# 400G DR4 optical transceiver, QSFP-DD

**Who and why**
- Data centres link switches up to 500 m apart over parallel single-mode fibre.
- They need a hot-pluggable module that turns eight 53 Gb/s electrical lanes into four 106 Gb/s optical lanes at 1310 nm, and back.

**Business**
- 100,000 a year; mid-priced, so piece cost counts.
- We are a module maker with optical assembly, machining, stamping, moulding, casting, plating, rubber and board shops, in house or nearby. Chips, optics and standard hardware can be bought.

**Host interface (mm, from the cage's stop)**
- Body 18.35 x 8.5, each within 0.1; contact end 10.1 behind.
- Latch flaps catch 29.6 ahead, within 0.2.
- Any larger section starts at least 48.2 ahead, and rises at most 3.4 above and 1.6 below the body.
- Stop recess in the top at least 10.6 wide, 1.2 deep. Key slot 6.5 to 8.45 off centre, reaching 17.6 ahead.
- Card edge 16.42 x 1.0; 76 contacts at 0.8 pitch, 0.54 wide within 0.04.
- A heat sink rides on the top: flat within 0.075.

**Cable interface**
- MPO-12 plug: sleeve up to 12.4 x 7.7, ridge 9.54 over a neck of 8.44, mating face 8.3 behind the catch.
- Guide pins 0.7 at 4.6; the plug pushes with 7.8 to 11.8 N.

**Use**
- Swapped by hand from the aisle, with ports occupied all round. Release pull 30 N at most.
- The handle bears 50 N; the latched module holds 90 N.
- Stands out at most 85 mm beyond the 48.2 line, handle included.
- 70 g at most.
- The optical port is protected from dust until use.

**Performance**
- 3.3 V, 12 W at most; case 0 to 70 °C; host air about 2.5 m/s.
- At least -2.9 dBm launched per lane.
- Meets data-centre emission limits; housing not tied to circuit ground.

The designer's answer:

**What the brief comes down to**

- Heat: the signal processor takes 7 W, the receive amplifier 0.7, the laser 0.3 and the modulators 0.3. With converters and control I estimate 10 W.
- Pulls: 90 N on the latch is 45 N a side. The handle takes 50 N, and the plug pushes with up to 11.8 N.
- Radiation: 53 Gb/s on four levels is 26.6 GBd. Half a wavelength there is 5.6 mm, so longer slits leak.

Below, x runs from the cage's stop toward the contacts, and z up from the nose's underside, in mm.

**Design decisions**

1. **The port goes into a taller nose.** A 7.7 sleeve in an 8.5 body leaves 0.4 for each wall and its clearance. Ahead of the cage the housing may grow, so the nose is 13.4 high with a port room 9.3 high. It starts at x = -48.5 and ends at -83.5. The spare height becomes 11 grooves above and 11 below.

2. **Two zinc die castings.** Milling 200,000 half-shells a year costs too much machine time. Cast aluminium is lighter, but wants walls of about 1 mm; at the grooves' 1.6 pitch that leaves gaps of 0.6. Zinc fills fins of 0.6 and leaves gaps of 1.0, and 70 g has room for it.

3. **The seam lies low.** At the body's mid-height, z = 5.85, it would cut through the latch openings. At z = 2.6, stepping to 3.5 behind the latch, the upper shell alone carries shoulders, spring pockets, threads and the thermal face. Six M1.6 screws come from below, with at least 3.2 of thread.

4. **A conductive gasket closes the seam.** The screws stand about 32 mm apart. Metal contact alone would need one every 5 mm or so. A filled silicone bead round a lapped tongue is squeezed by 0.25 of its 1.05 height. At the middle screws there is no room for it, and metal bosses close the seam. Fibres pass the bulkhead through a window about 4.5 x 1.4, narrower than half a wave at 26.6 GHz.

5. **A sliding latch release.** A swinging bail with 15 mm legs for a finger would sweep 15 mm up or down, into the neighbouring port. A 0.4 stainless strip instead bridges the nose and runs an arm along each flank. The cage's flaps drop into dips in the arms and catch on the shell, so the strip doesn't carry the 90 N. A pull of 1.8 brings 35-degree tips under the flaps. The tips end 0.04 below the flanks, and a 0.35 run-out on each shoulder lets the flaps pass. Ears then meet the lower shell and take further pull.

6. **Two return springs.** Each has a rate of 1.61 N/mm, and is 8.7 free, 7.3 fitted and 5.5 pulled. Together they give 2 x 1.61 x 1.4 = 4.5 N at rest and 2 x 1.61 x 3.2 = 10.3 N pulled.

7. **A soft handle on two rails.** TPU is moulded over the strip's legs and through four 1.6 holes in each. The rails stand 15 apart, so the 12.4 sleeve passes between them.

8. **The processor heats the top directly.** A pedestal 2.2 thick comes down to 1.15 above the chip. A 10 x 10 pad of 8 W/m K fills the gap: 7 x 0.00115 / (8 x 0.0001) = 10 K. The transmit optics sit on a copper-tungsten carrier, which gives its heat to the lower shell through a second pad.

9. **The board is pressed, not screwed.** It lies on the lower shell's tongue in a seat 1.2 high, which takes a card of 0.9 to 1.1. A foam cushion over the optics cover, squeezed from 2 to 1.35, and the processor's pad hold it down.

10. **One laser feeds four modulators.** Four lasers would need four lenses and four alignments. One of 50 mW gives 17 dBm; after an estimated 17 dB of splitting and loss, 0 dBm is left per lane.

11. **Loose fibres with a bow.** The free runs are 25 and 30. Each fibre has 0.6 of slack for length tolerance and heat, in a bow of about R 10 at the tightest. Bend-insensitive fibre rated for R 5 allows this.

12. **The port is wedged together.** A moulded receptacle guides and hooks the plug. The bought ferrule sits in it, and a plastic clip with crush ribs leads the plug's push into the bulkhead.

**How each piece is made**

- Shells: zinc die casting, plated with copper and nickel. The upper has a slide on each flank, is drilled and tapped, and its thermal face is skimmed. The lower's screw holes are cored.
- Release strip: progressive die, so one thickness throughout and bend radii of one thickness or more.
- Handle: insert moulding over the strip.
- Gasket: pressed and cured onto the lower shell, which needs an unbroken foot and a tapered bead.
- Receptacle, clip, optics cover: injection moulding, with draft.
- Pin keeper: blanked from spring strip. Springs: coiled wire.
- Dust plug: moulded rubber, with a slide for its pocket.
- Board: ten layers, reflowed.
- Pads, cushion, label: steel-rule die, so plain outlines with round corners.
- Bought: chips, laser, lens, isolator, carrier, ferrule and fibre harness, guide pins, screws.

**Order of assembly**

1. Solder the board; bond and align the optics; glue on the cover and cushion.
2. Mould the handle onto the strip and the gasket onto the lower shell.
3. Lay the upper shell on its back. Lower the strip onto it about 7 forward of its place and push it home. Press in the springs from the seam.
4. Stick on the thermal pads; fit ferrule, pins and keeper into the receptacle.
5. Lay in board and port together, add the clip and dress the fibres.
6. Close with the lower shell and six screws.
7. Calibrate, test, clean, label and plug.

**Check against the brief**

| Target | Verdict |
|---|---|
| Body 18.35 x 8.5 | Met as drawn; casting spread to be measured |
| Contact end 10.1, latch 29.6 | Met as drawn; the latch's 0.2 to be measured on castings |
| Larger section from 48.2; 3.4 above, 1.6 below | Start and top met: 48.5 and 3.3. Below, 1.6 is met only as drawn, with nothing spare for casting, plating and moulding: the undersides of the nose and of the handle's sides, which reach as low, must rise by their spread |
| Stop recess, key slot | Met as drawn: 13.75 wide in all, but only 5.3 from the middle on the side away from the key slot, with nothing spare there, so that edge must move out by the casting's spread; 1.4 deep; slot as given |
| Card edge | Size and pitch met. Contact width missed: three rear power contacts are 0.6, 0.02 over the limit. At our board shop's 1.6 A per mm they carry 2.88 A, against 2.78 at 0.58. The estimated 10 W draws 3.03 A, more than either. Before release they must narrow to 0.54 and share the current with the other row's three power contacts: 6 x 0.54 x 1.6 = 5.2 A. Their warming is to be tested |
| Top flat within 0.075 | To be measured after skimming and plating |
| MPO plug, pins | Pins as given; plug fit to be tested |
| Plug push 11.8 N | The clip's ribs see 11.8 / (2 x 0.4 x 3) = 5 MPa; the hooks' hold on the plug is to be tested |
| Swap by hand, release 30 N | No tool needed; springs take 10.3 N; flap friction to be tested |
| Handle 50 N | About 5 MPa in the rails (two of roughly 5 mm²); the moulded joint and the ears' stops to be tested |
| Latch 90 N | 45 / (1.8 x 0.775) = 32 MPa, even if a flap bears only above the tip; to be proved in a cage |
| 85 mm out | Met: 74.1 with the handle pulled |
| 70 g | Met by estimate: 55 g |
| 12 W, 70 °C case | 10 W estimated; to be tested at 0 and 70 °C, in air of 2.5 m/s |
| -2.9 dBm | 0 dBm estimated; to be tested, as is reception over 500 m |
| Emissions | To be tested; the 53 GBd optical lanes have shorter waves, half of one being 2.8, which can pass the fibre window. Before release a post between the two groups of fibres must split it into two of about 2 |
| Housing off circuit ground | To be tested; a chamfer on the tongue keeps the lower shell off the copper under the board |
| Dust | Partly met: the ferrule is enclosed, but the plug's flange doesn't cover the whole mouth. Before release it must grow from 8 high until it laps the 9.3 mouth above and below |
| Piece cost | Not costed; to be worked out for 100,000 a year before release |

The model doesn't have the changes needed before release yet: its three rear power contacts are still 0.6 wide and don't share their current with the other row's, the dust plug's flange is still 8 high, the fibre window has no post, and the undersides of nose and handle and the stop recess's edge have nothing spare.

Trade-offs I accept, except where one is still open:
- The fibres don't keep our usual R 30, which would need a run of about 50.
- Walls beside the middle screws are down to about 0.45, thinner than the fins. Open: trials must show that they fill and bear the tightening, or the bosses must grow.
- The strip's dips clear the shell by only about 0.04 at full stroke. Open: the spreads of stamping and casting must be added up, and the strip's wide bends tightened if they come to more.
- Gasket and pads bow the lower shell by an estimated 0.04, which comes off the gasket's squeeze.
- The handle's tip hangs 0.55 above the port's axis, so a 3 mm cable lifts it by about 1. The soft rails have to allow that, which is to be tried with a cable in.

design.py (build123d, millimetres) builds the pieces and their assembly, and ends with product, the parts list, where each made piece names the folder of its shop programs. Its other words: bodies: what moves as one, the first standing still; joins: how the copies of a body hold; joints: a tree, each at 0 in the pose drawn; loose: taken away before the rest moves; flexible: thin and springy; stops: copies that meet at the end of a range; springs: their two ends; cables: drawn only; order: each copy with the way it comes from, and how far; show: about six seconds of the product at work; stands: false if it is held, hung or bolted down; part_of: the larger machine; yearly: how many are made in a year; spec: the ratings, loads, sizes and flows of such a product; tools: tool points with their payload. Part 1 of 2:

FILE: design.py
"""400G QSFP-DD DR4 optical transceiver. x runs toward the contacts; x = 0 is the face that meets the cage's stop."""

from functools import cache
from math import pi, radians, sin, sqrt, tan

from build123d import *


# Body, to the QSFP-DD module standard
WIDTH, HEIGHT, BELLY = 18.35, 8.5, 1.6
HALF, TOP = WIDTH / 2, BELLY + HEIGHT
TIP, WALL_END, LIP_END = 10.1, -3.1, 2.5
SHOULDER = -29.6
RUN_OUT = (0.6, 0.35)  # on the shoulders' edges, for a flap that is lifted a little short
RECESS_Z, RECESS_Y = 8.7, 5.3
KEY_X, KEY_Y, ROOF_WINDOWS = -17.6, (-8.45, -6.5), [(-7.5, -4.5), (5.9, 8.4)]
SEAM, REAR_SEAM, SEAM_STEP, DRAFT = 2.6, 3.5, SHOULDER, 1

# Nose
FRONT, STEP, RAMP_TOP, RAMP_FOOT = -83.5, -76.3, -54.7, -48.5
NOSE_TOP, FRONT_HALF = 13.4, 7.4
GROOVES, GROOVE_PITCH, GROOVE = 11, 1.6, 1.0  # fins 0.6 thick so that the zinc fills them
TOP_GROOVE_Z, LOW_GROOVE_Z = 11.6, 0.9

# Rooms inside the shells
NOSE_FLOOR, NOSE_ROOF, FLOOR, ROOF, PEDESTAL = 1.6, 10.9, 2.4, 9.2, 7.9
PORT_HALF, FLANGE_HALF, BAY_HALF, FIBRE_GATE = 6.55, 6.9, 5.6, 2.3
LEDGE, PLAY = 0.65, 0.15
TONGUE_CHAMFER = 0.25  # keeps the lower shell clear of the copper under the board
CRUSH = 0.04  # the ferrule clip's ribs stand so far into the bulkhead

# Shielding gasket: a foot that fills a groove round the lower shell's tongue, and a tapered bead that a rebate in the upper shell squeezes by 0.25
BEAD_GROOVE, BEAD, BEAD_REBATE, BEAD_DRAFT = (0.8, 0.3), (0.5, 0.75), (0.75, 0.5), 9.5  # widths and heights
GATE_BEAD, GATE_SQUEEZE = 0.5, 0.08
BOSS, BYPASS = 1.35, 0.5  # both shells keep metal to this radius round the middle screws; only the foot passes, so wide

# Screws: M1.6 countersunk, for precision equipment (JCIS 10-70)
THREAD, PITCH, HEAD, SINK = 1.6, 0.35, 2.4, 0.1
NOSE_SCREW, BODY_SCREW = 6, 5
NOSE_SCREWS = [(-68.7, side * 7.2, SINK) for side in (-1, 1)]
BODY_SCREWS = [(x, side * 7.35, BELLY + SINK) for x in (-37, -4.7) for side in (-1, 1)]
SCREWS = [(at, NOSE_SCREW) for at in NOSE_SCREWS] + [(at, BODY_SCREW) for at in BODY_SCREWS]
TAP_PAST, DRILL_PAST = 0.6, 1.15  # beyond the screw's tip

# Release slider
SHEET, BEND, STROKE = 0.4, 0.4, 1.8
LEG_Y, ARM_Y, DIP_Y = 8.2, 8.95, 7.85  # middle of the sheet
ARM_Z, LATCH_Z, TAB_Z, WINDOW_Z = (2.7, 8.9), (4.6, 7.05), (4.5, 6.3), (3.8, 7.0)
WINDOW_X, TAB_X, TAB_END = (-60.9, -56.9), -59.9, 6.8
EAR_X, EAR_Z = (-73.9, -71.9), 1.7  # stop ears under the arms
LEG_HOLES, LEG_HOLE = [(x, z) for x in (-80.8, -78.2) for z in (5, 11)], 1.6  # key the pull tab
ARM_PATH = [(FRONT, LEG_Y), (-70.9, LEG_Y), (-69.6, ARM_Y), (SHOULDER - 5.5, ARM_Y), (SHOULDER - 1.8, DIP_Y),
            (SHOULDER + 0.05, DIP_Y), (SHOULDER + 1.85, 9.12), (SHOULDER + 2.5, 8.45)]  # the tip rises at 35 degrees and curls back in
ARM_RADII = [BEND, BEND, 7.8, 7.8, BEND, BEND]
FINGER_END, FINGER_Z = SHOULDER + 2.3, 3.4  # a finger under each tip runs behind the lower shell's wall and keeps the arm in
SPRING_D, SPRING_WIRE, SPRING_FITTED, SPRING_FREE, SPRING_Y = 1.8, 0.3, 7.3, 8.7, 7.6  # the two give 4.5 N at rest and 10.3 N pulled
SPRING_X, SPRING_Z = TAB_X - SHEET / 2 - SPRING_FITTED, sum(TAB_Z) / 2
SPRING_RIB_GAP = 0.3  # the slider's tabs pass so far over the ribs under the springs

# Pull tab
TAB_HALF, RAIL, RAIL_DEPTH, TAB_REAR, TAB_DRAFT = 9.45, 1.95, 2.9, STEP - 0.05, 0.6
RAIL_PATH = [(TAB_REAR - 0.12, 13.2), (-85, 13.2), (-99.5, 12.45), (-104.8, 10.7), (-109.3, 11.55), (-120.5, 10.2)]
RAIL_RADII = [60, 8, 6, 6]
GRIP_LENGTH, GRIP_RIM, GRIP_DEPTH, RIB_PITCH, RIB_LENGTH = 10.7, 2.8, 0.45, 2.1, 9.2

# Board: QSFP-DD card edge, 16.42 x 1.0, 2.25 above the module's underside
CARD_WIDTH, CARD, CARD_Z, CARD_END = 16.42, 1.0, BELLY + 2.25, 8.4
CARD_TOP, CARD_BEVEL = CARD_Z + CARD, 0.3
CARD_FRONT, CARD_HALF, WAIST_HALF, WAIST_X, NOTCH_X = -56, 7.8, 5.9, (-39.3, -26.4), -6.5
BEAD_END = NOTCH_X - 0.4
CARD_SEAT = 1.2  # from the tongue to the upper shell's ledges: clears the thickest card, 1.1
CUSHION = (12, 8, 2)  # free; squeezed by a third between optics cover and roof, it holds the board on the tongue
OPENING = (-41.5, -31, -1.15, 3.15)  # for the transmit chips
DSP_X, DSP, DSP_HEIGHT = -19.8, 11, 1.9
DSP_PAD, CARRIER_PAD = 1.5, 1.0  # free; the shells squeeze them by 23 and 15%

# Optics
CARRIER_X, CARRIER_Y, CARRIER = -35.75, -0.2, (14, 8.2, 0.6)  # lies under the transmit chips and the amplifier's thermal vias
MODULATOR, MODULATOR_Y, GLUE = (5, 3.6, 1.2), (OPENING[2] + OPENING[3]) / 2, 0.05  # lens, isolator and arrays are aligned in their glue
TX_X, TX_Y, BEAM_Y, BEAM_Z = OPENING[1] - GLUE - MODULATOR[0], 1.6, -0.2, CARD_Z + MODULATOR[2]
LASER_X, LENS_X, ISOLATOR_X = TX_X - 3.3, TX_X - 1.7, TX_X - 0.7
RX_X, RX_Y, AMPLIFIER_X, DIE = -30.85, -2.5, -29.8, 0.2
PHOTODIODES, AMPLIFIER = (0.8, 1.2, DIE), (1.2, 3, DIE)
FIBRE, FIBRE_PITCH, ARRAY_LENGTH, ARRAY_WIDTH = 0.125, 0.25, 4, 1.6
FIBRE_SLACK = 0.6  # harness, shells, board and heat leave 0.17 to 0.88 of it
RX_Z = CARD_TOP + DIE + 0.03 + FIBRE / 2  # bare fibres 0.03 over the diodes: a spot of 0.016 on a window of 0.02
COVER_X, COVER_HALF, COVER_HEIGHT, COVER_WALL = (-42.6, -27.6), 5.05, 3, 0.8

# Bond lands on the board. Each lane is a pair between two grounds, as near its chip as copper may lie.
PAIR_PITCH, LAND = 0.23, 0.3
LANE_ROWS = {"Modulator chip": (OPENING[1] + 0.31 + LAND / 2, MODULATOR_Y, 0.8), "Amplifier chip": (AMPLIFIER_X + 0.91, RX_Y, 0.7)}  # x, middle, pitch
LANE_PADS = {chip: [(x, y + pitch * (1.5 - lane) + side * PAIR_PITCH / 2) for lane in range(4) for side in (1, -1)] for chip, (x, y, pitch) in LANE_ROWS.items()}
GROUND_PADS = {chip: [(x, y + pitch * (2 - k)) for k in range(5)] for chip, (x, y, pitch) in LANE_ROWS.items()}
LASER_PADS = [(LASER_X + x, OPENING[2] - 0.45) for x in (-0.4, 0.4)]
HEATER_PADS = [(TX_X + 0.45 + 0.6 * k, OPENING[3] + 0.45) for k in range(4)]
MONITOR_PADS = [(x, OPENING[2] - 0.45) for x, _ in HEATER_PADS]
STRENGTH_PADS = [(RX_X, RX_Y - 0.75 - 0.25 * k) for k in range(4)]  # each receive lane's signal strength, between the diodes and the cover's wall
MODULATOR_SUPPLY, AMPLIFIER_SUPPLY = (TX_X + 3.45, OPENING[3] + 0.45), (LANE_ROWS["Amplifier chip"][0], RX_Y + 1.7)

# Optical port: MPO adapter (IEC 61754-7) with an MT ferrule (IEC 61754-5)
PORT_Z, FERRULE_X, CATCH = 6.75, -73, 8.3
BORE, KEYWAY, HOOK_GAP, HOOK_HEIGHT, HOOK_LENGTH = (9.7, 5.05), (2.6, 0.8), 8.5, 2.2, 10.1
MT, MT_SHOULDER, PIN, PIN_PITCH = (8, 6.4, 2.5), (2, 7, 3), 0.7, 4.6
FLANGE_X, FLANGE, KEEPER, CLIP = FERRULE_X + 0.2, 1.2, 0.3, 1.5
APERTURE_PLAY, GUIDE_LENGTH, GUIDE_WALL, FUNNEL = 0.15, 6.9, 1, 1.5
HOOK_BACK = (6.25, 5.65, 5.42)  # at the root, under the plug's sleeve and at the tip: 10 N/mm
PORT_LOW, PORT_HIGH = NOSE_FLOOR + 0.1 - PORT_Z, NOSE_ROOF - 0.1 - PORT_Z
KEEPER_X = FERRULE_X + MT[0]
BULKHEAD_X = KEEPER_X + KEEPER + CLIP
GATE_X = BULKHEAD_X + 1.2
HOOK_WINDOW_Y, PORT_DRAFT, PIN_NECK, PIN_SLOT, RIBBON_SLOT = 4.1, 0.6, 0.4, 0.48, (1.6, -0.4)

# Dust plug and label
PLUG_FLANGE, PLUG_NECK, PLUG_HEAD, PLUG_NOSE = (2.9, 13.8, 8), (8.5, 7.2, 3.2), (2.4, 10, 6), (FLANGE_X - FRONT, 9.5, 5.4)
PLUG_POCKET = (3.1, 6.8, 2.9)  # shuts round the ferrule and its pins
LABEL_X, LABEL, LABEL_SEAT = -20, (27, 15.6, 0.1), 0.15


def span(x0, x1, y0, y1, radius=0, mode=Mode.ADD):
    """A rectangle between these edges, in the open sketch."""
    with Locations(((x0 + x1) / 2, (y0 + y1) / 2)):
        if radius:
            RectangleRounded(abs(x1 - x0), abs(y1 - y0), radius, mode=mode)
        else:
            Rectangle(abs(x1 - x0), abs(y1 - y0), mode=mode)


def symmetric(half):
    """A closed outline from its +y half."""
    return [*half, *[(x, -y) for x, y in reversed(half)]]


def drafted(sketch, depth, angle=DRAFT):
    """Prisms from a sketch's faces that narrow toward their far end."""
    prisms = []
    for face in sketch.faces():
        way = face.normal_at() * (1 if depth > 0 else -1)
        prism = Solid.extrude(face, way * abs(depth))
        walls = [f for f in prism.faces() if abs(f.normal_at().dot(way)) < 0.5]
        prisms.append(prism.draft(walls, Plane(face.center(), z_dir=way), angle))
    return prisms


def strip(path, radii):
    """The edge of the slider's sheet, bent along a path with these inside radii."""
    with BuildSketch() as edge:
        with BuildLine():
            FilletPolyline(*path, radius=[r + SHEET / 2 for r in radii])
        trace(line_width=SHEET)
    return edge.sketch


def card_edge(grow, end):
    """Half the board's outline inside the shells, grown outward, as far as x = end."""
    wide, narrow = CARD_HALF + grow, WAIST_HALF + grow
    return [(CARD_FRONT - grow, wide), (WAIST_X[0] + grow, wide), (WAIST_X[0] + grow, narrow), (WAIST_X[1] - grow, narrow),
            (WAIST_X[1] - grow, wide), (NOTCH_X + grow, wide), (NOTCH_X + grow, narrow), (end, narrow)]


def tongue_edge(grow):
    """Half the outline of the lower shell's tongue, which laps the seam from the bulkhead back and carries the board."""
    bay = BAY_HALF - PLAY + grow
    return [(GATE_X + PLAY - grow, bay), (CARD_FRONT - grow, bay), *card_edge(grow, WALL_END)]


def tongue_plan(grow=0):
    with BuildSketch() as plan:
        Polygon(*symmetric(tongue_edge(grow)))
        fillet(plan.vertices().filter_by_position(Axis.X, FRONT, WALL_END - 1), 0.4)
    return plan.sketch


def bosses(grow=0):
    """The metal round the two middle screws, grown outward."""
    with BuildSketch() as plan, Locations(*[(x, y) for x, y, _ in BODY_SCREWS[:2]]):
        Circle(BOSS + grow)
    return plan.sketch


def gasket_groove(high):
    """The groove round the tongue, inside the middle screws and up the seam's step, to this height over the seam."""
    step, (width, depth) = SEAM_STEP + PLAY, BEAD_GROOVE
    with BuildPart() as groove:
        extrude(tongue_plan(width) - bosses() - (tongue_plan() - bosses(BYPASS)), amount=TOP, dir=(0, 0, 1))
        with BuildSketch(Plane.XZ):
            Polygon((FRONT, SEAM - depth), (step + depth, SEAM - depth), (step + depth, REAR_SEAM - depth), (BEAD_END, REAR_SEAM - depth),
                    (BEAD_END, REAR_SEAM + high), (step - high, REAR_SEAM + high), (step - high, SEAM + high), (FRONT, SEAM + high))
        extrude(amount=HALF, both=True, mode=Mode.INTERSECT)
    return groove.part


def seam_run(plan, x0, x1, z):
    """A plan between these x, laid on the seam at this height."""
    with BuildSketch(Plane.XY.offset(z), mode=Mode.PRIVATE) as run:
        add(plan)
        span(x0, x1, -HALF, HALF, mode=Mode.INTERSECT)
    return run.sketch


def finger_slots():
    with BuildSketch(Plane.XY.offset(REAR_SEAM), mode=Mode.PRIVATE) as slots:
        span(SEAM_STEP - 0.5, FINGER_END + 0.35, DIP_Y - 0.4, DIP_Y + 0.4)
        mirror(about=Plane.XZ)
    return slots.sketch


def gate_rib():
    """Shuts the bulkhead's gate under the fibres; the gasket climbs over it."""
    foot, half = SEAM - BEAD_GROOVE[1], FIBRE_GATE + GATE_SQUEEZE - GATE_BEAD
    with BuildSketch(Plane.XY.offset(foot), mode=Mode.PRIVATE) as rib:
        span(GATE_X - 0.8, GATE_X + 0.5, -half, half)
    return drafted(rib.sketch, PORT_Z - 0.7 - GATE_BEAD - foot)


def room_plan(lap=0):
    """The room between the shells at the seam: port, flange groove, ferrule bay, fibre gate and board room.
    With a lap it is the lower shell's, whose tongue stands so far inside the upper one's walls."""
    groove = (FLANGE_X - PLAY, FLANGE_X + FLANGE + PLAY + 0.2)
    bulkhead = BULKHEAD_X + (PORT_Z - SEAM) * tan(radians(DRAFT))
    with BuildSketch() as plan:
        Polygon(*symmetric([(FRONT - 2, PORT_HALF), (groove[0], PORT_HALF), (groove[0], FLANGE_HALF + 0.25), (groove[1], FLANGE_HALF + 0.25),
                            (groove[1], BAY_HALF), (bulkhead, BAY_HALF)]))
        Polygon(*symmetric([(GATE_X + lap, BAY_HALF - lap), (CARD_FRONT + LEDGE, BAY_HALF - lap), *card_edge(-LEDGE, WALL_END - 1)]))
        if not lap:
            span(bulkhead, GATE_X, -FIBRE_GATE, FIBRE_GATE)
        fillet(plan.vertices().filter_by_position(Axis.X, GATE_X + 1, 0), 0.5)
    return plan.sketch


def shell_plan():
    return symmetric([(FRONT, FRONT_HALF), (STEP, FRONT_HALF), (STEP, HALF), (TIP, HALF)])


def groove_rows():
    return [(k - GROOVES // 2) * GROOVE_PITCH for k in range(GROOVES)]


@cache
def latch_recess():
    """What the +y flank of the upper shell gives up to the slider's arm and its spring."""
    leg, arm, dip = (y - SHEET / 2 - 0.1 for y in (LEG_Y, ARM_Y, DIP_Y))
    with BuildPart() as recess:
        with BuildSketch(Plane.XY.offset(SEAM)) as channel:  # its ramp clears the arm's dip with the slider pulled
            Polygon((STEP, HALF), (STEP, leg), (ARM_PATH[1][0] + 0.2, leg), (ARM_PATH[2][0] + 0.2, arm), (ARM_PATH[3][0] - STROKE, arm),
                    (ARM_PATH[4][0] - STROKE, dip), (SHOULDER, dip), (SHOULDER, HALF - RUN_OUT[1]), (SHOULDER + RUN_OUT[0], HALF))
            fillet(channel.vertices().sort_by_distance((ARM_PATH[3][0] - STROKE, arm))[0], 3)
        extrude(amount=ARM_Z[1] + 0.1 - SEAM)
        with BuildSketch(Plane.XY.offset(LATCH_Z[0] - 0.15)):
            end = ARM_PATH[-1][0] + 0.3
            Polygon((SHOULDER - 1, dip), (SHOULDER + 1, dip), (end, ARM_PATH[-1][1] - 0.25), (end, HALF), (SHOULDER - 1, HALF))
        extrude(amount=LATCH_Z[1] - LATCH_Z[0] + 0.3)
        with BuildSketch(Plane.XZ.offset(-HALF)) as pocket:  # for the spring; open to the seam, where spring and tab go in
            span(SPRING_X, WINDOW_X[1] - 1, SEAM, TAB_Z[1] + 0.1)
            fillet(pocket.vertices().group_by(Axis.Y)[-1], 0.2)
        extrude(amount=HALF - TAB_END + 0.2)
    return recess.part


@cache
def upper_casting():
    under_bridge = NOSE_TOP - SHEET - 0.2
    with BuildPart() as shell:
        with BuildSketch(Plane.XZ):
            Polygon((FRONT, SEAM), (FRONT, under_bridge), (STEP, under_bridge), (STEP, NOSE_TOP), (RAMP_TOP, NOSE_TOP), (RAMP_FOOT, TOP),
                    (TIP, TOP), (TIP, 7.85), (4.5, 7.85), (3.4, 7.4), (WALL_END, 7.4), (WALL_END, REAR_SEAM), (SEAM_STEP, REAR_SEAM), (SEAM_STEP, SEAM))
        extrude(amount=HALF, both=True)
        with BuildSketch():
            Polygon(*shell_plan())
        extrude(amount=NOSE_TOP, mode=Mode.INTERSECT)
        chamfer(shell.edges().filter_by(Axis.Z).group_by(Axis.X)[-1].sort_by(Axis.Y)[-1], 0.9, 2.5, reference=shell.faces().sort_by(Axis.X)[-1])
        with BuildSketch(Plane.XY.offset(REAR_SEAM)):  # lead-ins at the side walls' ends
            Polygon((WALL_END - 1, HALF), (WALL_END, HALF - 0.55), (WALL_END, HALF))
            mirror(about=Plane.XZ)
        extrude(amount=7.4 - REAR_SEAM, mode=Mode.SUBTRACT)

        with BuildSketch(Plane.XY.offset(NOSE_TOP), mode=Mode.PRIVATE) as grooves:
            for y in groove_rows():
                span(FRONT - 1 if abs(y) < FRONT_HALF else STEP + 0.8, RAMP_FOOT, y - GROOVE / 2, y + GROOVE / 2)
            for side in (-1, 1):
                span(FRONT - 1, STEP, side * (FRONT_HALF - 0.65), side * FRONT_HALF, mode=Mode.SUBTRACT)
        add(drafted(grooves.sketch, TOP_GROOVE_Z - NOSE_TOP, 2), mode=Mode.SUBTRACT)

        with BuildSketch(Plane.XY.offset(TOP)):
            span(0, TIP + 1, KEY_Y[0], RECESS_Y)
            span(KEY_X, 1, *KEY_Y, 0.4)
        extrude(amount=RECESS_Z - TOP, mode=Mode.SUBTRACT)
        with BuildSketch(Plane.XZ.offset(-RECESS_Y)):  # lead-in for the cage's stop
            Polygon((TIP - 2.6, RECESS_Z), (TIP, RECESS_Z), (TIP, RECESS_Z - 0.2))
        extrude(amount=RECESS_Y - KEY_Y[0], mode=Mode.SUBTRACT)
        with BuildSketch(Plane.XY.offset(TOP)):
            span(-0.4, 1.4, -HALF, KEY_Y[0])
        extrude(amount=-0.6, mode=Mode.SUBTRACT)
        with BuildSketch(Plane.XY.offset(TOP)):
            for window in ROOF_WINDOWS:
                span(0, 2, *window, 0.3)
        extrude(amount=-3, mode=Mode.SUBTRACT)

        with BuildPart(mode=Mode.SUBTRACT) as room:  # the room, with a pedestal over the DSP
            add(drafted(Pos(Z=SEAM) * room_plan(), NOSE_ROOF - SEAM))
            with BuildSketch(Plane.XZ):
                Polygon((RAMP_FOOT - 3.5, NOSE_ROOF), (RAMP_FOOT - 2, ROOF), (WAIST_X[1] - 1, ROOF), (WAIST_X[1] + 0.5, PEDESTAL), (0, PEDESTAL), (0, NOSE_ROOF))
                span(BULKHEAD_X + 0.2, BULKHEAD_X + 1.1, PORT_Z + 0.7, NOSE_ROOF)
            extrude(amount=HALF, both=True, mode=Mode.SUBTRACT)
            over_board = room.edges().filter_by_position(Axis.X, BULKHEAD_X + 1.3, WALL_END - 1.1)
            fillet(over_board.filter_by_position(Axis.Z, PEDESTAL - 0.1, NOSE_TOP), 0.3)
        with BuildSketch(Plane.XY.offset(SEAM), mode=Mode.PRIVATE) as seat:  # takes the thickest board
            Polygon(*symmetric([*tongue_edge(PLAY)[:2], *card_edge(PLAY, WALL_END - 0.5), (WALL_END + 1.5, WAIST_HALF + PLAY + 2)]))
            fillet(seat.vertices(), 0.4)
        add(drafted(seat.sketch, CARD_Z + CARD_SEAT - SEAM), mode=Mode.SUBTRACT)
        with BuildSketch(mode=Mode.PRIVATE) as rebate:  # for the gasket's bead; it runs right through the thin walls
            add(tongue_plan(BEAD_REBATE[0]) - bosses())
            span(BULKHEAD_X, CARD_FRONT, -TAB_END, TAB_END)
            span(CARD_FRONT - BEAD_REBATE[0], WAIST_X[0] + BEAD_REBATE[0], -HALF, HALF)
        for run in ((FRONT, SEAM_STEP, SEAM), (SEAM_STEP, BEAD_END + PLAY, REAR_SEAM)):
            extrude(seam_run(rebate.sketch, *run), amount=BEAD_REBATE[1], dir=(0, 0, 1), mode=Mode.SUBTRACT)
        add([latch_recess(), latch_recess().mirror(Plane.XZ)], mode=Mode.SUBTRACT)
    return shell.part


def make_upper_shell():
    with BuildPart() as shell:
        add(upper_casting())
        for (x, y, z), length in SCREWS:
            with Locations((x, y, z + length)):
                Cylinder(THREAD / 2, 2 * TAP_PAST, mode=Mode.SUBTRACT)
                Cylinder(THREAD / 2, length, align=(Align.CENTER, Align.CENTER, Align.MAX), mode=Mode.SUBTRACT)
                Cylinder((THREAD - PITCH) / 2, 2 * DRILL_PAST, mode=Mode.SUBTRACT)
    return shell.part

@cache
def lower_hollow():
    """The room in the lower shell, the gasket's groove, and the slots for the slider's ears and fingers."""
    with BuildPart() as hollow:
        add(drafted(Pos(Z=CARD_Z) * (room_plan(PLAY + LEDGE) - bosses(BYPASS + LEDGE)), NOSE_FLOOR - CARD_Z))
        with BuildSketch(Plane.XZ):
            Polygon((RAMP_TOP, NOSE_FLOOR), (RAMP_TOP + 3, FLOOR), (0, FLOOR), (0, NOSE_FLOOR))
        extrude(amount=HALF, both=True, mode=Mode.SUBTRACT)
        add(gasket_groove(PLAY))
        with BuildSketch(Plane.XY.offset(SEAM)):
            span(EAR_X[0] - STROKE, EAR_X[1] + 0.3, LEG_Y - 0.45, LEG_Y + 0.35)
            mirror(about=Plane.XZ)
        extrude(amount=NOSE_FLOOR - SEAM)
        add(drafted(finger_slots(), SEAM - REAR_SEAM, 8))
    return hollow.part


def make_lower_shell():
    with BuildPart() as shell:
        with BuildSketch(Plane.XY.offset(REAR_SEAM), mode=Mode.PRIVATE) as plan:
            Polygon(*symmetric([*shell_plan()[:3], (WALL_END - 1, HALF), (WALL_END, HALF - 0.55), (WALL_END, 7.5), (LIP_END, 7.5)]))
        add(drafted(plan.sketch, -REAR_SEAM, 0.5))
        with BuildSketch(Plane.XZ):
            Polygon((FRONT, 0), (RAMP_TOP, 0), (RAMP_FOOT, BELLY), (LIP_END, BELLY), (LIP_END, BELLY + 0.6), (WALL_END, BELLY + 0.6),
                    (WALL_END, REAR_SEAM), (SEAM_STEP + PLAY, REAR_SEAM), (SEAM_STEP + PLAY, SEAM), (FRONT, SEAM))
        extrude(amount=HALF, both=True, mode=Mode.INTERSECT)
        with BuildSketch(Plane.XY.offset(SEAM)):
            Polygon((SHOULDER, HALF), (SHOULDER, HALF - RUN_OUT[1]), (SHOULDER + RUN_OUT[0], HALF))
            mirror(about=Plane.XZ)
        extrude(amount=REAR_SEAM - SEAM, mode=Mode.SUBTRACT)
        extrude(Pos(Z=SEAM) * (tongue_plan() - bosses(BYPASS)), amount=CARD_Z - SEAM, dir=(0, 0, 1))
        add(lower_hollow(), mode=Mode.SUBTRACT)
        chamfer(shell.faces().sort_by(Axis.Z)[-1].inner_wires().edges(), TONGUE_CHAMFER)
        add(gate_rib())
        with BuildSketch(Plane.XY.offset(SEAM), mode=Mode.PRIVATE) as ribs:  # shut the springs in
            span(SPRING_X + 0.2, TAB_X - 0.5, SPRING_Y - 0.45, SPRING_Y + 0.45, 0.2)
            mirror(about=Plane.XZ)
        add(drafted(ribs.sketch, TAB_Z[0] - SPRING_RIB_GAP - SEAM, 2))

        with BuildSketch(mode=Mode.PRIVATE) as grooves:
            for y in groove_rows():
                span(FRONT - 1, RAMP_FOOT, y - GROOVE / 2, y + GROOVE / 2)
            with Locations(*[(x, y) for x, y, _ in NOSE_SCREWS]):
                Rectangle(4.4, 6.2, mode=Mode.SUBTRACT)
        add(drafted(grooves.sketch, LOW_GROOVE_Z, 2), mode=Mode.SUBTRACT)
        with BuildSketch(Plane.XY.offset(BELLY)):
            with Locations((LABEL_X, 0)):
                RectangleRounded(LABEL[0] + 0.3, LABEL[1] + 0.3, 0.7)
        extrude(amount=LABEL_SEAT, mode=Mode.SUBTRACT)
        with Locations(*[Pos(x, y, z - SINK) * Rot(180, 0, 0) for (x, y, z), _ in SCREWS]):
            CounterSinkHole(THREAD / 2 + 0.1, HEAD / 2 + SINK, depth=3, counter_sink_angle=90)
    return shell.part


def make_gasket():
    """Bonds to the lower shell as it cures. It is moulded onto it rather than dispensed"""
    step, depth = SEAM_STEP + PLAY, BEAD_GROOVE[1]
    bead = tongue_plan(PLAY + BEAD[0]) - tongue_plan(PLAY) - bosses(PLAY)
    with BuildPart() as gasket:
        add(gasket_groove(0))
        for run in ((FRONT, step + depth, SEAM), (step, BEAD_END, REAR_SEAM)):
            add(drafted(seam_run(bead, *run), BEAD[1], BEAD_DRAFT))
        extrude(finger_slots(), amount=BEAD[1], both=True, mode=Mode.SUBTRACT)
        with BuildSketch(Plane.XY.offset(SEAM - depth)):
            span(GATE_X - GATE_BEAD, GATE_X + PLAY, -FIBRE_GATE - GATE_SQUEEZE, FIBRE_GATE + GATE_SQUEEZE)
        extrude(amount=PORT_Z - 0.7 - SEAM + depth)
        add(gate_rib(), mode=Mode.SUBTRACT)
    return gasket.part


def arm_outline():
    """The slider's leg and arm seen from the side, below the bridge's bend."""
    latch, end, top = SHOULDER - 0.3, ARM_PATH[-1][0] + 0.4, NOSE_TOP - SHEET - BEND
    return [(FRONT, top), (FRONT, 11.3), (FRONT + 1, 11.3), (FRONT + 1, ARM_Z[0]), (EAR_X[0], ARM_Z[0]), (EAR_X[0], EAR_Z), (EAR_X[1], EAR_Z),
            (EAR_X[1], ARM_Z[0]), (FINGER_END, ARM_Z[0]), (FINGER_END, FINGER_Z), (latch, FINGER_Z), (latch, LATCH_Z[0]), (end, LATCH_Z[0]),
            (end, LATCH_Z[1]), (latch, LATCH_Z[1]), (latch, ARM_Z[1]), (STEP, ARM_Z[1]), (STEP, top)]


@cache
def make_slider():
    with BuildPart() as slider:
        between = (FINGER_Z + LATCH_Z[0]) / 2
        extrude(strip([*ARM_PATH[:5], (FINGER_END + 1, DIP_Y)], ARM_RADII[:4]), amount=between, dir=(0, 0, 1))
        extrude(Pos(Z=between) * strip(ARM_PATH, ARM_RADII), amount=NOSE_TOP, dir=(0, 0, 1))
        with BuildSketch(Plane.XZ) as side:
            Polygon(*arm_outline())
            fillet(side.vertices().filter_by_position(Axis.Y, 0, 12), 0.2)
            span(*WINDOW_X, *WINDOW_Z, 0.2, mode=Mode.SUBTRACT)
            with Locations(*LEG_HOLES):
                Circle(LEG_HOLE / 2, mode=Mode.SUBTRACT)
        extrude(amount=-WIDTH, mode=Mode.INTERSECT)
        spring_tab = strip([(WINDOW_X[0], ARM_Y), (TAB_X, ARM_Y), (TAB_X, TAB_END)], [BEND])
        extrude(Pos(Z=TAB_Z[0]) * spring_tab, amount=TAB_Z[1] - TAB_Z[0], dir=(0, 0, 1))
        mirror(about=Plane.XZ)
        low, high = NOSE_TOP - SHEET - BEND - 0.1, NOSE_TOP - SHEET / 2
        bridge = strip([(-LEG_Y, low), (-LEG_Y, high), (LEG_Y, high), (LEG_Y, low)], [BEND, BEND])
        extrude(Plane.YZ.offset(FRONT) * bridge, amount=STEP - FRONT, dir=(1, 0, 0))
    return slider.part


def make_pull_tab():
    (end, end_z), (crest, crest_z), top = RAIL_PATH[-1], RAIL_PATH[-2], RAIL_PATH[0][1]
    under = [(x, z - RAIL_DEPTH) for x, z in RAIL_PATH]
    along = Vector(crest - end, 0, crest_z - end_z)
    upper = Plane((end, 0, end_z), x_dir=along, z_dir=along.cross(Vector(0, 1, 0)))
    lower = Plane((end, 0, end_z - RAIL_DEPTH), x_dir=along, z_dir=-upper.z_dir)
    with BuildPart() as tab:
        with BuildSketch(Plane.XY.offset(top), mode=Mode.PRIVATE) as plan:
            span(end, STEP + 1, -TAB_HALF, TAB_HALF)
            fillet(plan.vertices().group_by(Axis.X)[0], 2)
            span(end + GRIP_LENGTH, 0, RAIL - TAB_HALF, TAB_HALF - RAIL, 1, mode=Mode.SUBTRACT)
        add(drafted(plan.sketch, -top, TAB_DRAFT))
        with BuildSketch(Plane.XZ):
            with BuildLine():
                FilletPolyline(*RAIL_PATH, radius=RAIL_RADII)
                FilletPolyline((FRONT, 0), (FRONT - 0.2, under[0][1]), *under[2:], radius=[2, *RAIL_RADII[1:]])
                Line(RAIL_PATH[-1], under[-1])
                Polyline((FRONT, 0), (TAB_REAR - 0.03, 0), (TAB_REAR, ARM_Z[0]), RAIL_PATH[0])
            make_face()
        extrude(amount=TAB_HALF, both=True, mode=Mode.INTERSECT)
        for face in (upper, lower):
            with BuildSketch(face.offset(0.1), mode=Mode.PRIVATE) as dish:
                span(GRIP_RIM, GRIP_LENGTH + 3, -7.2, 7.2, 1.5)
            add(drafted(dish.sketch, -GRIP_DEPTH - 0.1, 30), mode=Mode.SUBTRACT)
            with BuildSketch(face.offset(-GRIP_DEPTH), mode=Mode.PRIVATE) as ribs:
                with Locations((GRIP_RIM + 3.5, 0)), GridLocations(RIB_PITCH, 0, 3, 1):
                    SlotOverall(RIB_LENGTH, 0.6, rotation=90)
            add(drafted(ribs.sketch, 0.25, 20))
        with BuildSketch(lower.offset(-GRIP_DEPTH)):  # ejector marks
            with Locations((GRIP_RIM + 3.3, 5.8), (GRIP_RIM + 3.3, -5.8)):
                Circle(1)
        extrude(amount=-0.1, mode=Mode.SUBTRACT)
        add(make_slider(), mode=Mode.SUBTRACT)
    return tab.part


def make_spring():
    with BuildPart() as spring:
        with BuildSketch():
            Circle(SPRING_D / 2)
            Circle(SPRING_D / 2 - SPRING_WIRE, mode=Mode.SUBTRACT)
        extrude(amount=SPRING_FITTED)
    return spring.part


def make_board():
    with BuildPart() as board:
        with BuildSketch() as outline:
            Polygon(*symmetric([*card_edge(0, WALL_END), (WALL_END, CARD_WIDTH / 2), (CARD_END, CARD_WIDTH / 2)]))
            fillet(outline.vertices().filter_by_position(Axis.X, FRONT, 0), 0.5)
            span(*OPENING, 0.5, mode=Mode.SUBTRACT)
        extrude(amount=CARD)
        chamfer(board.edges().filter_by(Axis.Y).group_by(Axis.X)[-1], CARD_BEVEL)
    return board.part


def make_receptacle():
    """Origin: on the port's axis, in the flange's front face."""
    catch = FERRULE_X - CATCH - FLANGE_X
    side, high, key = BORE[0] / 2, BORE[1] / 2, KEYWAY[0] / 2
    with BuildPart() as port:
        with BuildSketch(Plane.YZ, mode=Mode.PRIVATE) as arm:
            span(HOOK_WINDOW_Y, HOOK_BACK[0], -HOOK_HEIGHT / 2, HOOK_HEIGHT / 2)
        add(drafted(arm.sketch, -HOOK_LENGTH, PORT_DRAFT))
        with BuildSketch():  # leaves the hook, with slopes to go on and come off
            Polygon((0, 0), (0, side + 0.1), (catch + 0.3, side), (catch - 0.2, HOOK_GAP / 2), (catch - 0.6, HOOK_GAP / 2), (-HOOK_LENGTH, side + 0.2), (-HOOK_LENGTH, 0))
            Polygon((0, HOOK_BACK[0]), (-HOOK_LENGTH, HOOK_BACK[0]), (-HOOK_LENGTH, HOOK_BACK[2]), (0.5 - HOOK_LENGTH, HOOK_BACK[1]), (catch + 0.3, HOOK_BACK[1]))
        extrude(amount=HOOK_HEIGHT, both=True, mode=Mode.SUBTRACT)
        mirror(about=Plane.XZ)
        with BuildSketch(Plane.YZ):
            span(-FLANGE_HALF, FLANGE_HALF, PORT_LOW, PORT_HIGH)
            Rectangle(MT[1] + APERTURE_PLAY, MT[2] + APERTURE_PLAY, mode=Mode.SUBTRACT)
            for way in (-1, 1):
                span(way * HOOK_WINDOW_Y, way * (side + 0.1), -HOOK_HEIGHT / 2, HOOK_HEIGHT / 2, mode=Mode.SUBTRACT)
        extrude(amount=FLANGE)
        with BuildSketch(Plane.YZ):  # feet that make up for the groove's draft
            for way in (-1, 1):
                span(way * (FLANGE_HALF - 1), way * FLANGE_HALF, -3.6, -2.4)
        extrude(amount=-0.12)
        with BuildSketch(Plane.YZ, mode=Mode.PRIVATE) as sill:
            span(0.2 - PORT_HALF, PORT_HALF - 0.2, PORT_LOW, -3.9)
        add(drafted(sill.sketch, FRONT + 0.1 - FLANGE_X, PORT_DRAFT))
        with BuildPart():  # the plug's bore: a roof with the keyway, side walls slotted for the hooks, and ribs on the sill
            with BuildSketch(Plane.YZ, mode=Mode.PRIVATE) as guides:
                span(-side - GUIDE_WALL, side + GUIDE_WALL, -4.3, PORT_HIGH)
                span(-side, side, PORT_LOW, high, mode=Mode.SUBTRACT)
                span(-key, key, 0, high + KEYWAY[1], mode=Mode.SUBTRACT)
                Rectangle(WIDTH, HOOK_HEIGHT + 1.2, mode=Mode.SUBTRACT)
                for y in (-2.9, 0, 2.9):
                    span(y - 0.5, y + 0.5, -4.3, -high)
            add(drafted(guides.sketch, -GUIDE_LENGTH, PORT_DRAFT))
            for inner, mouth in (((side, -high, high), (side + 0.6, -3.9, high + 1.1)), ((key, 0, high + KEYWAY[1]), (key + 0.7, 0, high + 1.15))):
                for x, (half, low, top) in ((FUNNEL - GUIDE_LENGTH, inner), (-GUIDE_LENGTH, mouth)):
                    with BuildSketch(Plane.YZ.offset(x)):
                        span(-half, half, low, top)
                loft(mode=Mode.SUBTRACT)
        with BuildSketch(Plane.YZ.offset(FLANGE), mode=Mode.PRIVATE) as seats:  # for the ferrule's shoulder
            for way in (-1, 1):
                span(-MT_SHOULDER[1] / 2, MT_SHOULDER[1] / 2, way * (MT[2] + APERTURE_PLAY) / 2, way * 2.3)
        add(drafted(seats.sketch, KEEPER_X - MT_SHOULDER[0] - FLANGE_X - FLANGE, PORT_DRAFT))
    return port.part


def make_ferrule():
    """Origin: the middle of its end face. The 8 degree polish is drawn square, and the fibre holes are left out"""
    with BuildPart() as ferrule:
        Box(*MT, align=(Align.MIN, Align.CENTER, Align.CENTER))
        with Locations((MT[0] - MT_SHOULDER[0] / 2, 0, 0)):
            Box(*MT_SHOULDER)
        with BuildSketch(Plane.YZ):
            with GridLocations(PIN_PITCH, 0, 2, 1):
                Circle(PIN / 2)
        extrude(amount=MT[0], mode=Mode.SUBTRACT)
    return ferrule.part


def make_guide_pin():
    r, neck = PIN / 2, MT[0] + KEEPER + 0.05
    with BuildPart() as pin:
        with BuildSketch():
            Polygon((-2.5, 0), (-2.5, 0.2), (-2.1, r), (MT[0], r), (MT[0], PIN_NECK / 2), (neck, PIN_NECK / 2), (neck, r), (neck + 0.4, r), (neck + 0.4, 0))
        revolve(axis=Axis.X)
    return pin.part


def make_pin_keeper():
    with BuildPart() as keeper:
        with BuildSketch():
            RectangleRounded(*MT_SHOULDER[1:], 0.3)
            span(-RIBBON_SLOT[0], *RIBBON_SLOT, 3, 0.2, mode=Mode.SUBTRACT)
            with Locations((0, 1.5)), GridLocations(PIN_PITCH, 0, 2, 1):
                SlotCenterToCenter(3, PIN_SLOT, rotation=90, mode=Mode.SUBTRACT)
        extrude(amount=KEEPER)
    return keeper.part


def make_ferrule_clip():
    """Wedges ferrule and receptacle forward, and leads the plug's push into the bulkhead, whose draft its crush ribs follow."""
    low, high, back, lean = PORT_LOW, PORT_HIGH, CLIP - 0.25, tan(radians(DRAFT))
    with BuildPart() as clip:
        with BuildSketch(Plane.YZ, mode=Mode.PRIVATE) as face:
            span(0.3 - BAY_HALF, BAY_HALF - 0.3, low, high, 0.5)
            span(-2.8, 2.8, -0.9, 2 * high, 0.6, mode=Mode.SUBTRACT)
        add(drafted(face.sketch, 2 * CLIP))
        with BuildSketch(Plane.XZ):
            span(0, back, low, high)
        extrude(amount=BAY_HALF, both=True, mode=Mode.INTERSECT)
        for side in (-1, 1):
            with BuildSketch(Plane.XZ.offset(side * 3.3)):
                Polygon((back, -1.7), (CLIP + CRUSH + 1.5 * lean, -1.5), (CLIP + CRUSH - 1.5 * lean, 1.5), (back, 3))
            extrude(amount=0.2, both=True)
        with BuildSketch(Plane.YZ):  # ledge under the pin keeper
            span(-3.5, 3.5, -2.55, -MT_SHOULDER[2] / 2 - 0.05, 0.3)
        extrude(amount=-0.8)
    return clip.part


def make_dust_plug():
    """Origin: on the port's axis, in the face that meets the shell."""
    with BuildPart() as plug:
        x = 0
        for size in (PLUG_FLANGE, PLUG_NECK, PLUG_HEAD):
            with Locations((x - size[0] / 2, 0, 0)):
                Box(*size)
            x -= size[0]
        fillet(plug.edges().filter_by(Axis.X), 0.5)
        ends = plug.faces().filter_by(Axis.X).sort_by(Axis.X)
        fillet(ends[1].inner_wires().edges() + ends[2].inner_wires().edges(), 0.9)
        ends = plug.faces().filter_by(Axis.X).sort_by(Axis.X)
        fillet([edge for end in ends[:3] for edge in end.outer_wire().edges()], 0.25)
        with BuildPart() as nose:  # tight in the bore, with a neck for the hooks
            length, width, height = PLUG_NOSE
            catch, neck = FERRULE_X - CATCH - FRONT, HOOK_GAP / 2 - 0.05
            with BuildSketch():
                Polygon(*symmetric([(0, neck), (catch - 0.25, neck), (catch + 0.25, width / 2), (length, width / 2)]))
            extrude(amount=height / 2, both=True)
            chamfer(nose.faces().sort_by(Axis.X)[-1].edges(), 0.4)
            with BuildSketch(Plane.YZ.offset(length)):
                RectangleRounded(*PLUG_POCKET[1:], 0.4)
            extrude(amount=-PLUG_POCKET[0], mode=Mode.SUBTRACT)
    return plug.part


def make_optics_cover():
    """Origin: the middle of its open end, on the board."""
    length = COVER_X[1] - COVER_X[0]
    with BuildPart() as cover:
        with BuildSketch(mode=Mode.PRIVATE) as outside:
            span(0, length, -COVER_HALF, COVER_HALF, 0.3)
        add(drafted(outside.sketch, COVER_HEIGHT))
        with BuildSketch(mode=Mode.PRIVATE) as inside:
            span(-1, length - COVER_WALL, COVER_WALL - COVER_HALF, COVER_HALF - COVER_WALL, 0.3)
        add(drafted(inside.sketch, COVER_HEIGHT - COVER_WALL), mode=Mode.SUBTRACT)
    return cover.part


def plate(length, width, height, radius=0):
    """A flat piece or a chip, standing on z = 0."""
    with BuildPart() as piece:
        with BuildSketch():
            span(-length / 2, length / 2, -width / 2, width / 2, radius)
        extrude(amount=height)
    return piece.part


def make_dsp_pad():
    return plate(DSP - 1, DSP - 1, DSP_PAD, 1)


def make_carrier_pad():
    return plate(CARRIER[0] - 4, CARRIER[1] - 1.2, CARRIER_PAD, 1)


def make_cushion():
    return plate(*CUSHION, 1)


def make_label():
    return plate(*LABEL, 0.6)


def make_beam_optic(width, crown):
    """Lens or isolator: a block with a domed or flat window on each face. Origin: on the beam."""
    with BuildPart() as optic:
        with BuildSketch(Plane.YZ):
            span(-width / 2, width / 2, GLUE - MODULATOR[2], 0.5)
        extrude(amount=0.3, both=True)
        with BuildSketch():
            if crown:
                Circle(crown)
            else:
                Rectangle(0.8, 0.7)
            split(bisect_by=Plane.XZ)
        revolve(axis=Axis.X)
    return optic.part


def make_fibre_array(under, bare=0):
    """A V-groove block with a tail of soft glue that relieves the fibres. Origin: on their ends.
    Where they stand out bare, a bevel of 42 degrees turns the light down."""
    with BuildPart() as array:
        with BuildSketch(Plane.XZ):
            Polygon((-ARRAY_LENGTH, -under), (-bare, -under), (-bare, 0.9), (1 - ARRAY_LENGTH, 0.9), (-ARRAY_LENGTH, 0.25))
        extrude(amount=ARRAY_WIDTH / 2, both=True)
        if bare:
            with BuildPart():
                with BuildSketch(Plane.YZ), GridLocations(FIBRE_PITCH, 0, 4, 1):
                    Circle(FIBRE / 2)
                extrude(amount=bare, both=True)
                split(bisect_by=Plane((0, 0, 0), z_dir=(tan(radians(42)), 0, 1)), keep=Keep.BOTTOM)
    return array.part


def make_screw(length):
    r, head = THREAD / 2, HEAD / 2
    with BuildPart() as screw:
        with BuildSketch(Plane.XZ):
            Polygon((0, 0), (head, 0), (r, r - head), (r, 0.2 - length), (r - 0.2, -length), (0, -length))
        revolve(axis=Axis.Z)
        with BuildSketch(mode=Mode.PRIVATE) as cross:
            Rectangle(1.6, 0.4)
            Rectangle(0.4, 1.6)
        add(drafted(cross.sketch, -0.5, 12), mode=Mode.SUBTRACT)
    return screw.part

if __name__ == "__main__":
    spring, pin, nose_screw, body_screw = make_spring(), make_guide_pin(), make_screw(NOSE_SCREW), make_screw(BODY_SCREW)
    assembly = Compound(children=[
        Location() * make_upper_shell(),  # Upper shell-1
        Location() * make_lower_shell(),  # Lower shell-1
        Location() * make_gasket(),  # Shielding gasket-1
        Location() * make_slider(),  # Release slider-1
        Location() * make_pull_tab(),  # Pull tab-1
        *[Location((SPRING_X, side * SPRING_Y, SPRING_Z), (0, 90, 0)) * spring for side in (-1, 1)],  # Return spring
        Location((0, 0, CARD_Z)) * make_board(),  # Circuit board-1
        Location((DSP_X, 0, CARD_TOP)) * plate(DSP, DSP, DSP_HEIGHT),  # DSP-1
        Location((DSP_X, 0, CARD_TOP + DSP_HEIGHT)) * make_dsp_pad(),  # DSP thermal pad-1
        Location((CARRIER_X, CARRIER_Y, CARD_Z - CARRIER[2])) * plate(*CARRIER, 1),  # Optics carrier-1
        Location((CARRIER_X + 1.5, CARRIER_Y, CARD_Z - CARRIER[2] - CARRIER_PAD)) * make_carrier_pad(),  # Carrier thermal pad-1
        Location((LASER_X, BEAM_Y, CARD_Z)) * plate(1.8, 1.2, MODULATOR[2]),  # Laser-1
        Location((LENS_X, BEAM_Y, BEAM_Z)) * make_beam_optic(1.2, 0.45),  # Lens-1
        Location((ISOLATOR_X, BEAM_Y, BEAM_Z)) * make_beam_optic(1, 0),  # Isolator-1
        Location((TX_X + MODULATOR[0] / 2, MODULATOR_Y, CARD_Z)) * plate(*MODULATOR),  # Modulator chip-1
        Location((TX_X, TX_Y, BEAM_Z)) * make_fibre_array(BEAM_Z - CARD_Z - GLUE),  # Transmit fibre array-1
        Location((RX_X - 0.05, RX_Y, CARD_TOP)) * plate(*PHOTODIODES),
        Location((AMPLIFIER_X, RX_Y, CARD_TOP)) * plate(*AMPLIFIER),  # Amplifier chip-1
        Location((RX_X, RX_Y, RX_Z)) * make_fibre_array(RX_Z - CARD_TOP - GLUE, 0.7),  # Receive fibre array-1
        Location((COVER_X[0], 0, CARD_TOP)) * make_optics_cover(),  # Optics cover-1
        Location((sum(COVER_X) / 2, 0, CARD_TOP + COVER_HEIGHT)) * make_cushion(),  # Board cushion-1
        Location((FLANGE_X, 0, PORT_Z)) * make_receptacle(),  # MPO receptacle-1
        Location((FERRULE_X, 0, PORT_Z)) * make_ferrule(),  # MT ferrule-1
        *[Location((FERRULE_X, side * PIN_PITCH / 2, PORT_Z)) * pin for side in (-1, 1)],  # Guide pin
        Location(Plane.YZ.offset(KEEPER_X)) * Pos(0, PORT_Z) * make_pin_keeper(),  # Pin keeper-1
        Location((KEEPER_X + KEEPER, 0, PORT_Z)) * make_ferrule_clip(),  # Ferrule clip-1
        *[Location(at, (180, 0, 0)) * nose_screw for at in NOSE_SCREWS],  # Nose screw
        *[Location(at, (180, 0, 0)) * body_screw for at in BODY_SCREWS],  # Body screw
        Location((LABEL_X, 0, BELLY + LABEL_SEAT - LABEL[2])) * make_label(),  # Label-1
        Location((FRONT, 0, PORT_Z)) * make_dust_plug(),  # Dust plug-1
    ])


def screw(length):
    return {"bought": f"cross-recessed countersunk precision screw M1.6x{length} with locking patch",
            "material": "stainless steel 304", "finish": "stainless steel", "grams": 0.1,
            "threads": [{"male": True, "d": THREAD, "pitch": PITCH, "from": [0, 0, (THREAD - HEAD) / 2], "to": [0, 0, -length]}]}


def fibre(place, x, y, z):
    """A loose, bend-insensitive fibre (G.657.B3, rated for R 5), from its place in the ferrule's row of twelve to a fibre array.
    Its slack lies in a service bow, outward and up from the S between the two: R 12 as drawn and R 10 at the tightest,
    as the R 30 of cables would take twice the run that the module has"""
    start = Vector(KEEPER_X, (6.5 - place) * FIBRE_PITCH, PORT_Z)
    run = Vector(x, y, z) - start
    along, across = Vector(run.X, 0, 0), Vector(0, run.Y, run.Z)
    bow = Vector(0, -run.Z, run.Y).normalized() * (2 if y > 0 else -2) / pi * sqrt(run.X * FIBRE_SLACK)
    through = []
    for t in (k / 8 for k in range(9)):
        point = start + along * t + across * (3 - 2 * t) * t ** 2 + bow * sin(pi * t) ** 2
        way = along + across * 6 * t * (1 - t) + bow * pi * sin(2 * pi * t)
        through.append(["frame", list(point), list(way)])
    return {"d": 0.22, "finish": "blue plastic", "through": through}


def bonds(pads, step, z, land_z=CARD_TOP):
    """Wires that loop up from a chip, each a step away from its pad, and down to that pad.
    They are aluminium, wedge-bonded, as gold wire doesn't hold on the board's immersion gold"""
    return [{"d": 0.025, "finish": "aluminium", "through": [["frame", [x + step[0], y + step[1], z], ABOVE], ["frame", [x, y, land_z], BELOW]]} for x, y in pads]


BELOW, ABOVE = [0, 0, -1], [0, 0, 1]
TRANSMIT = ["Modulator chip-1", "Laser-1", "Isolator-1", "Transmit fibre array-1", "Lens-1"]
RECEIVE = ["Photodiode array-1", "Amplifier chip-1", "Receive fibre array-1"]

product = {
    "name": "400G QSFP-DD DR4 optical transceiver",
    "yearly": 100000,
    "pieces": {
        "Upper shell": {"folder": "upper_shell", "material": "zinc", "finish": "silver nickel"},  # bright nickel over copper
        "Lower shell": {"folder": "lower_shell", "material": "zinc", "finish": "silver nickel"},
        "Shielding gasket": {"folder": "shielding_gasket", "material": "silicone", "finish": "dark grey rubber"},  # nickel-graphite filled, 50 Shore A
        "Release slider": {"folder": "release_slider", "material": "stainless steel 304", "finish": "stainless steel",
                           "flexible": True},  # half-hard strip, as the arms spread to go on
        "Pull tab": {"folder": "pull_tab", "material": "TPU", "finish": "#ffe200 plastic"},
        "Return spring": {"folder": "return_spring", "material": "stainless steel 304", "finish": "stainless steel"},
        "Circuit board": {"folder": "circuit_board", "material": "FR4"},
        "DSP thermal pad": {"folder": "dsp_thermal_pad", "material": "silicone", "finish": "grey rubber"},  # both pads: filled, 8 W/m K
        "Carrier thermal pad": {"folder": "carrier_thermal_pad", "material": "silicone", "finish": "grey rubber"},
        "Optics cover": {"folder": "optics_cover", "material": "PPS-GF40", "finish": "black plastic"},
        "Board cushion": {"folder": "board_cushion", "material": "foam", "finish": "grey rubber"},  # adhesive-backed silicone foam
        "MPO receptacle": {"folder": "mpo_receptacle", "material": "PBT-GF30 V0", "finish": "black plastic"},
        "Pin keeper": {"folder": "pin_keeper", "material": "stainless spring steel 301", "finish": "stainless steel"},
        "Ferrule clip": {"folder": "ferrule_clip", "material": "PC V0", "finish": "black plastic"},
        "Label": {"folder": "label", "material": "PET", "finish": "white plastic"},
        "Dust plug": {"folder": "dust_plug", "material": "rubber EPDM", "finish": "black rubber"},
        "DSP": {"bought": "PAM4 DSP chip 8 x 53 to 4 x 106 Gb/s, with modulator drivers, ball grid 11 x 11, 0.8 V 7 W",
                "material": "silicon", "finish": "nickel", "grams": 0.6},
        "Optics carrier": {"bought": "copper-tungsten submount W90Cu10 14 x 8.2 x 0.6, 6.5 ppm/K, lapped, nickel and gold plated",
                           "material": "copper-tungsten", "finish": "gold", "grams": 1.2},
        "Laser": {"bought": "DFB laser chip 1310 nm on ceramic submount, 50 mW at 190 mA and under 1.8 V, 250 mA at most, 0.3 W",
                  "material": "ceramic", "finish": "gold", "grams": 0.01},
        "Lens": {"bought": "moulded glass aspheric microlens", "material": "glass", "finish": "clear", "grams": 0.004},
        "Isolator": {"bought": "free-space optical isolator 1310 nm", "material": "glass", "finish": "dark grey plastic", "grams": 0.005},
        "Modulator chip": {"bought": "silicon photonic chip, four Mach-Zehnder modulators, each with a 200 ohm heater and a monitor diode, 0.3 W",
                           "material": "silicon", "finish": "#4a3a6a plastic", "grams": 0.06},
        # Both arrays, the fibres and the ferrule are bought as one harness, its lengths +-0.1; the transmit face's 8 degrees are drawn square
        "Transmit fibre array": {"bought": "glass V-groove fibre array, 4 channels", "material": "glass", "finish": "clear", "grams": 0.04},
        "Photodiode array": {"bought": "photodiode array chip, 4 channels, windows of 0.02", "material": "silicon", "finish": "gold", "grams": 0.001},
        "Amplifier chip": {"bought": "transimpedance amplifier chip, 4 channels, 3.3 V 0.7 W", "material": "silicon", "finish": "dark grey plastic", "grams": 0.002},
        "Receive fibre array": {"bought": "glass V-groove fibre array, 4 protruding fibres, 42 degree bevel", "material": "glass", "finish": "clear", "grams": 0.03},
        "MT ferrule": {"bought": "MT ferrule, 12 fibres, single mode", "material": "PPS-GF40", "finish": "dark grey plastic", "grams": 0.25},
        "Guide pin": {"bought": "MT guide pin 0.7", "material": "stainless steel 420", "finish": "stainless steel", "grams": 0.03},
        "Nose screw": screw(NOSE_SCREW),
        "Body screw": screw(BODY_SCREW),
    },
    "bodies": {"frame": ["Upper shell-1"], "slider": ["Release slider-1", "Pull tab-1"], "plug": ["Dust plug-1"]},
    "joins": [["Pull tab-1", "Release slider-1", "overmould"], ["DSP-1", "Circuit board-1", "solder"], ["Optics carrier-1", "Circuit board-1", "glue"],
              ["DSP thermal pad-1", "Upper shell-1", "glue"], ["Carrier thermal pad-1", "Optics carrier-1", "glue"],  # the pads stick by their own tack
              *[[part, "Optics carrier-1", "glue"] for part in TRANSMIT], *[[part, "Circuit board-1", "glue"] for part in RECEIVE],
              ["Optics cover-1", "Circuit board-1", "glue"], ["Board cushion-1", "Optics cover-1", "glue"], ["Label-1", "Lower shell-1", "glue"],
              ["Shielding gasket-1", "Lower shell-1", "overmould"]],
    "joints": [{"name": "release", "type": "slide", "on": "frame", "moves": "slider", "at": [STEP, 0, SPRING_Z], "axis": [-1, 0, 0], "range": [0, STROKE]},
               {"name": "uncap", "type": "slide", "on": "frame", "moves": "plug", "at": [FRONT, 0, PORT_Z], "axis": [-1, 0, 0], "range": [0, 12], "loose": True}],
    "stops": [{"joint": "release", "at": 0, "between": ["Release slider-1", "Upper shell-1"]},
              {"joint": "release", "at": STROKE, "between": ["Release slider-1", "Lower shell-1"]}],
    "springs": [{"copy": f"Return spring-{n}", "from": ["frame", [SPRING_X, side * SPRING_Y, SPRING_Z]],
                 "to": ["slider", [SPRING_X + SPRING_FITTED, side * SPRING_Y, SPRING_Z]]} for n, side in ((1, -1), (2, 1))],
    "cables": [*[fibre(1 + k, TX_X - ARRAY_LENGTH, TX_Y + (1.5 - k) * FIBRE_PITCH, BEAM_Z) for k in range(4)],
               *[fibre(9 + k, RX_X - ARRAY_LENGTH, RX_Y + (1.5 - k) * FIBRE_PITCH, RX_Z) for k in range(4)],
               *bonds(LASER_PADS + MONITOR_PADS, (0, 0.9), BEAM_Z), *bonds([*HEATER_PADS, MODULATOR_SUPPLY], (0, -0.9), BEAM_Z),
               *bonds([(x - 0.1, y) for x, y in LANE_PADS["Modulator chip"] + GROUND_PADS["Modulator chip"]], (-0.46, 0), BEAM_Z),
               *bonds([(x - 0.1, y) for x, y in LANE_PADS["Amplifier chip"] + GROUND_PADS["Amplifier chip"]], (-0.28, 0), CARD_TOP + DIE),
               *bonds([AMPLIFIER_SUPPLY], (-0.7, -0.3), CARD_TOP + DIE), *bonds(STRENGTH_PADS, (0.55, 0.2), CARD_TOP + DIE),
               *bonds([(AMPLIFIER_X - 0.53, RX_Y + (k - 3.5) * FIBRE_PITCH / 2) for k in range(8)], (-0.24, 0), CARD_TOP + DIE, CARD_TOP + DIE)],
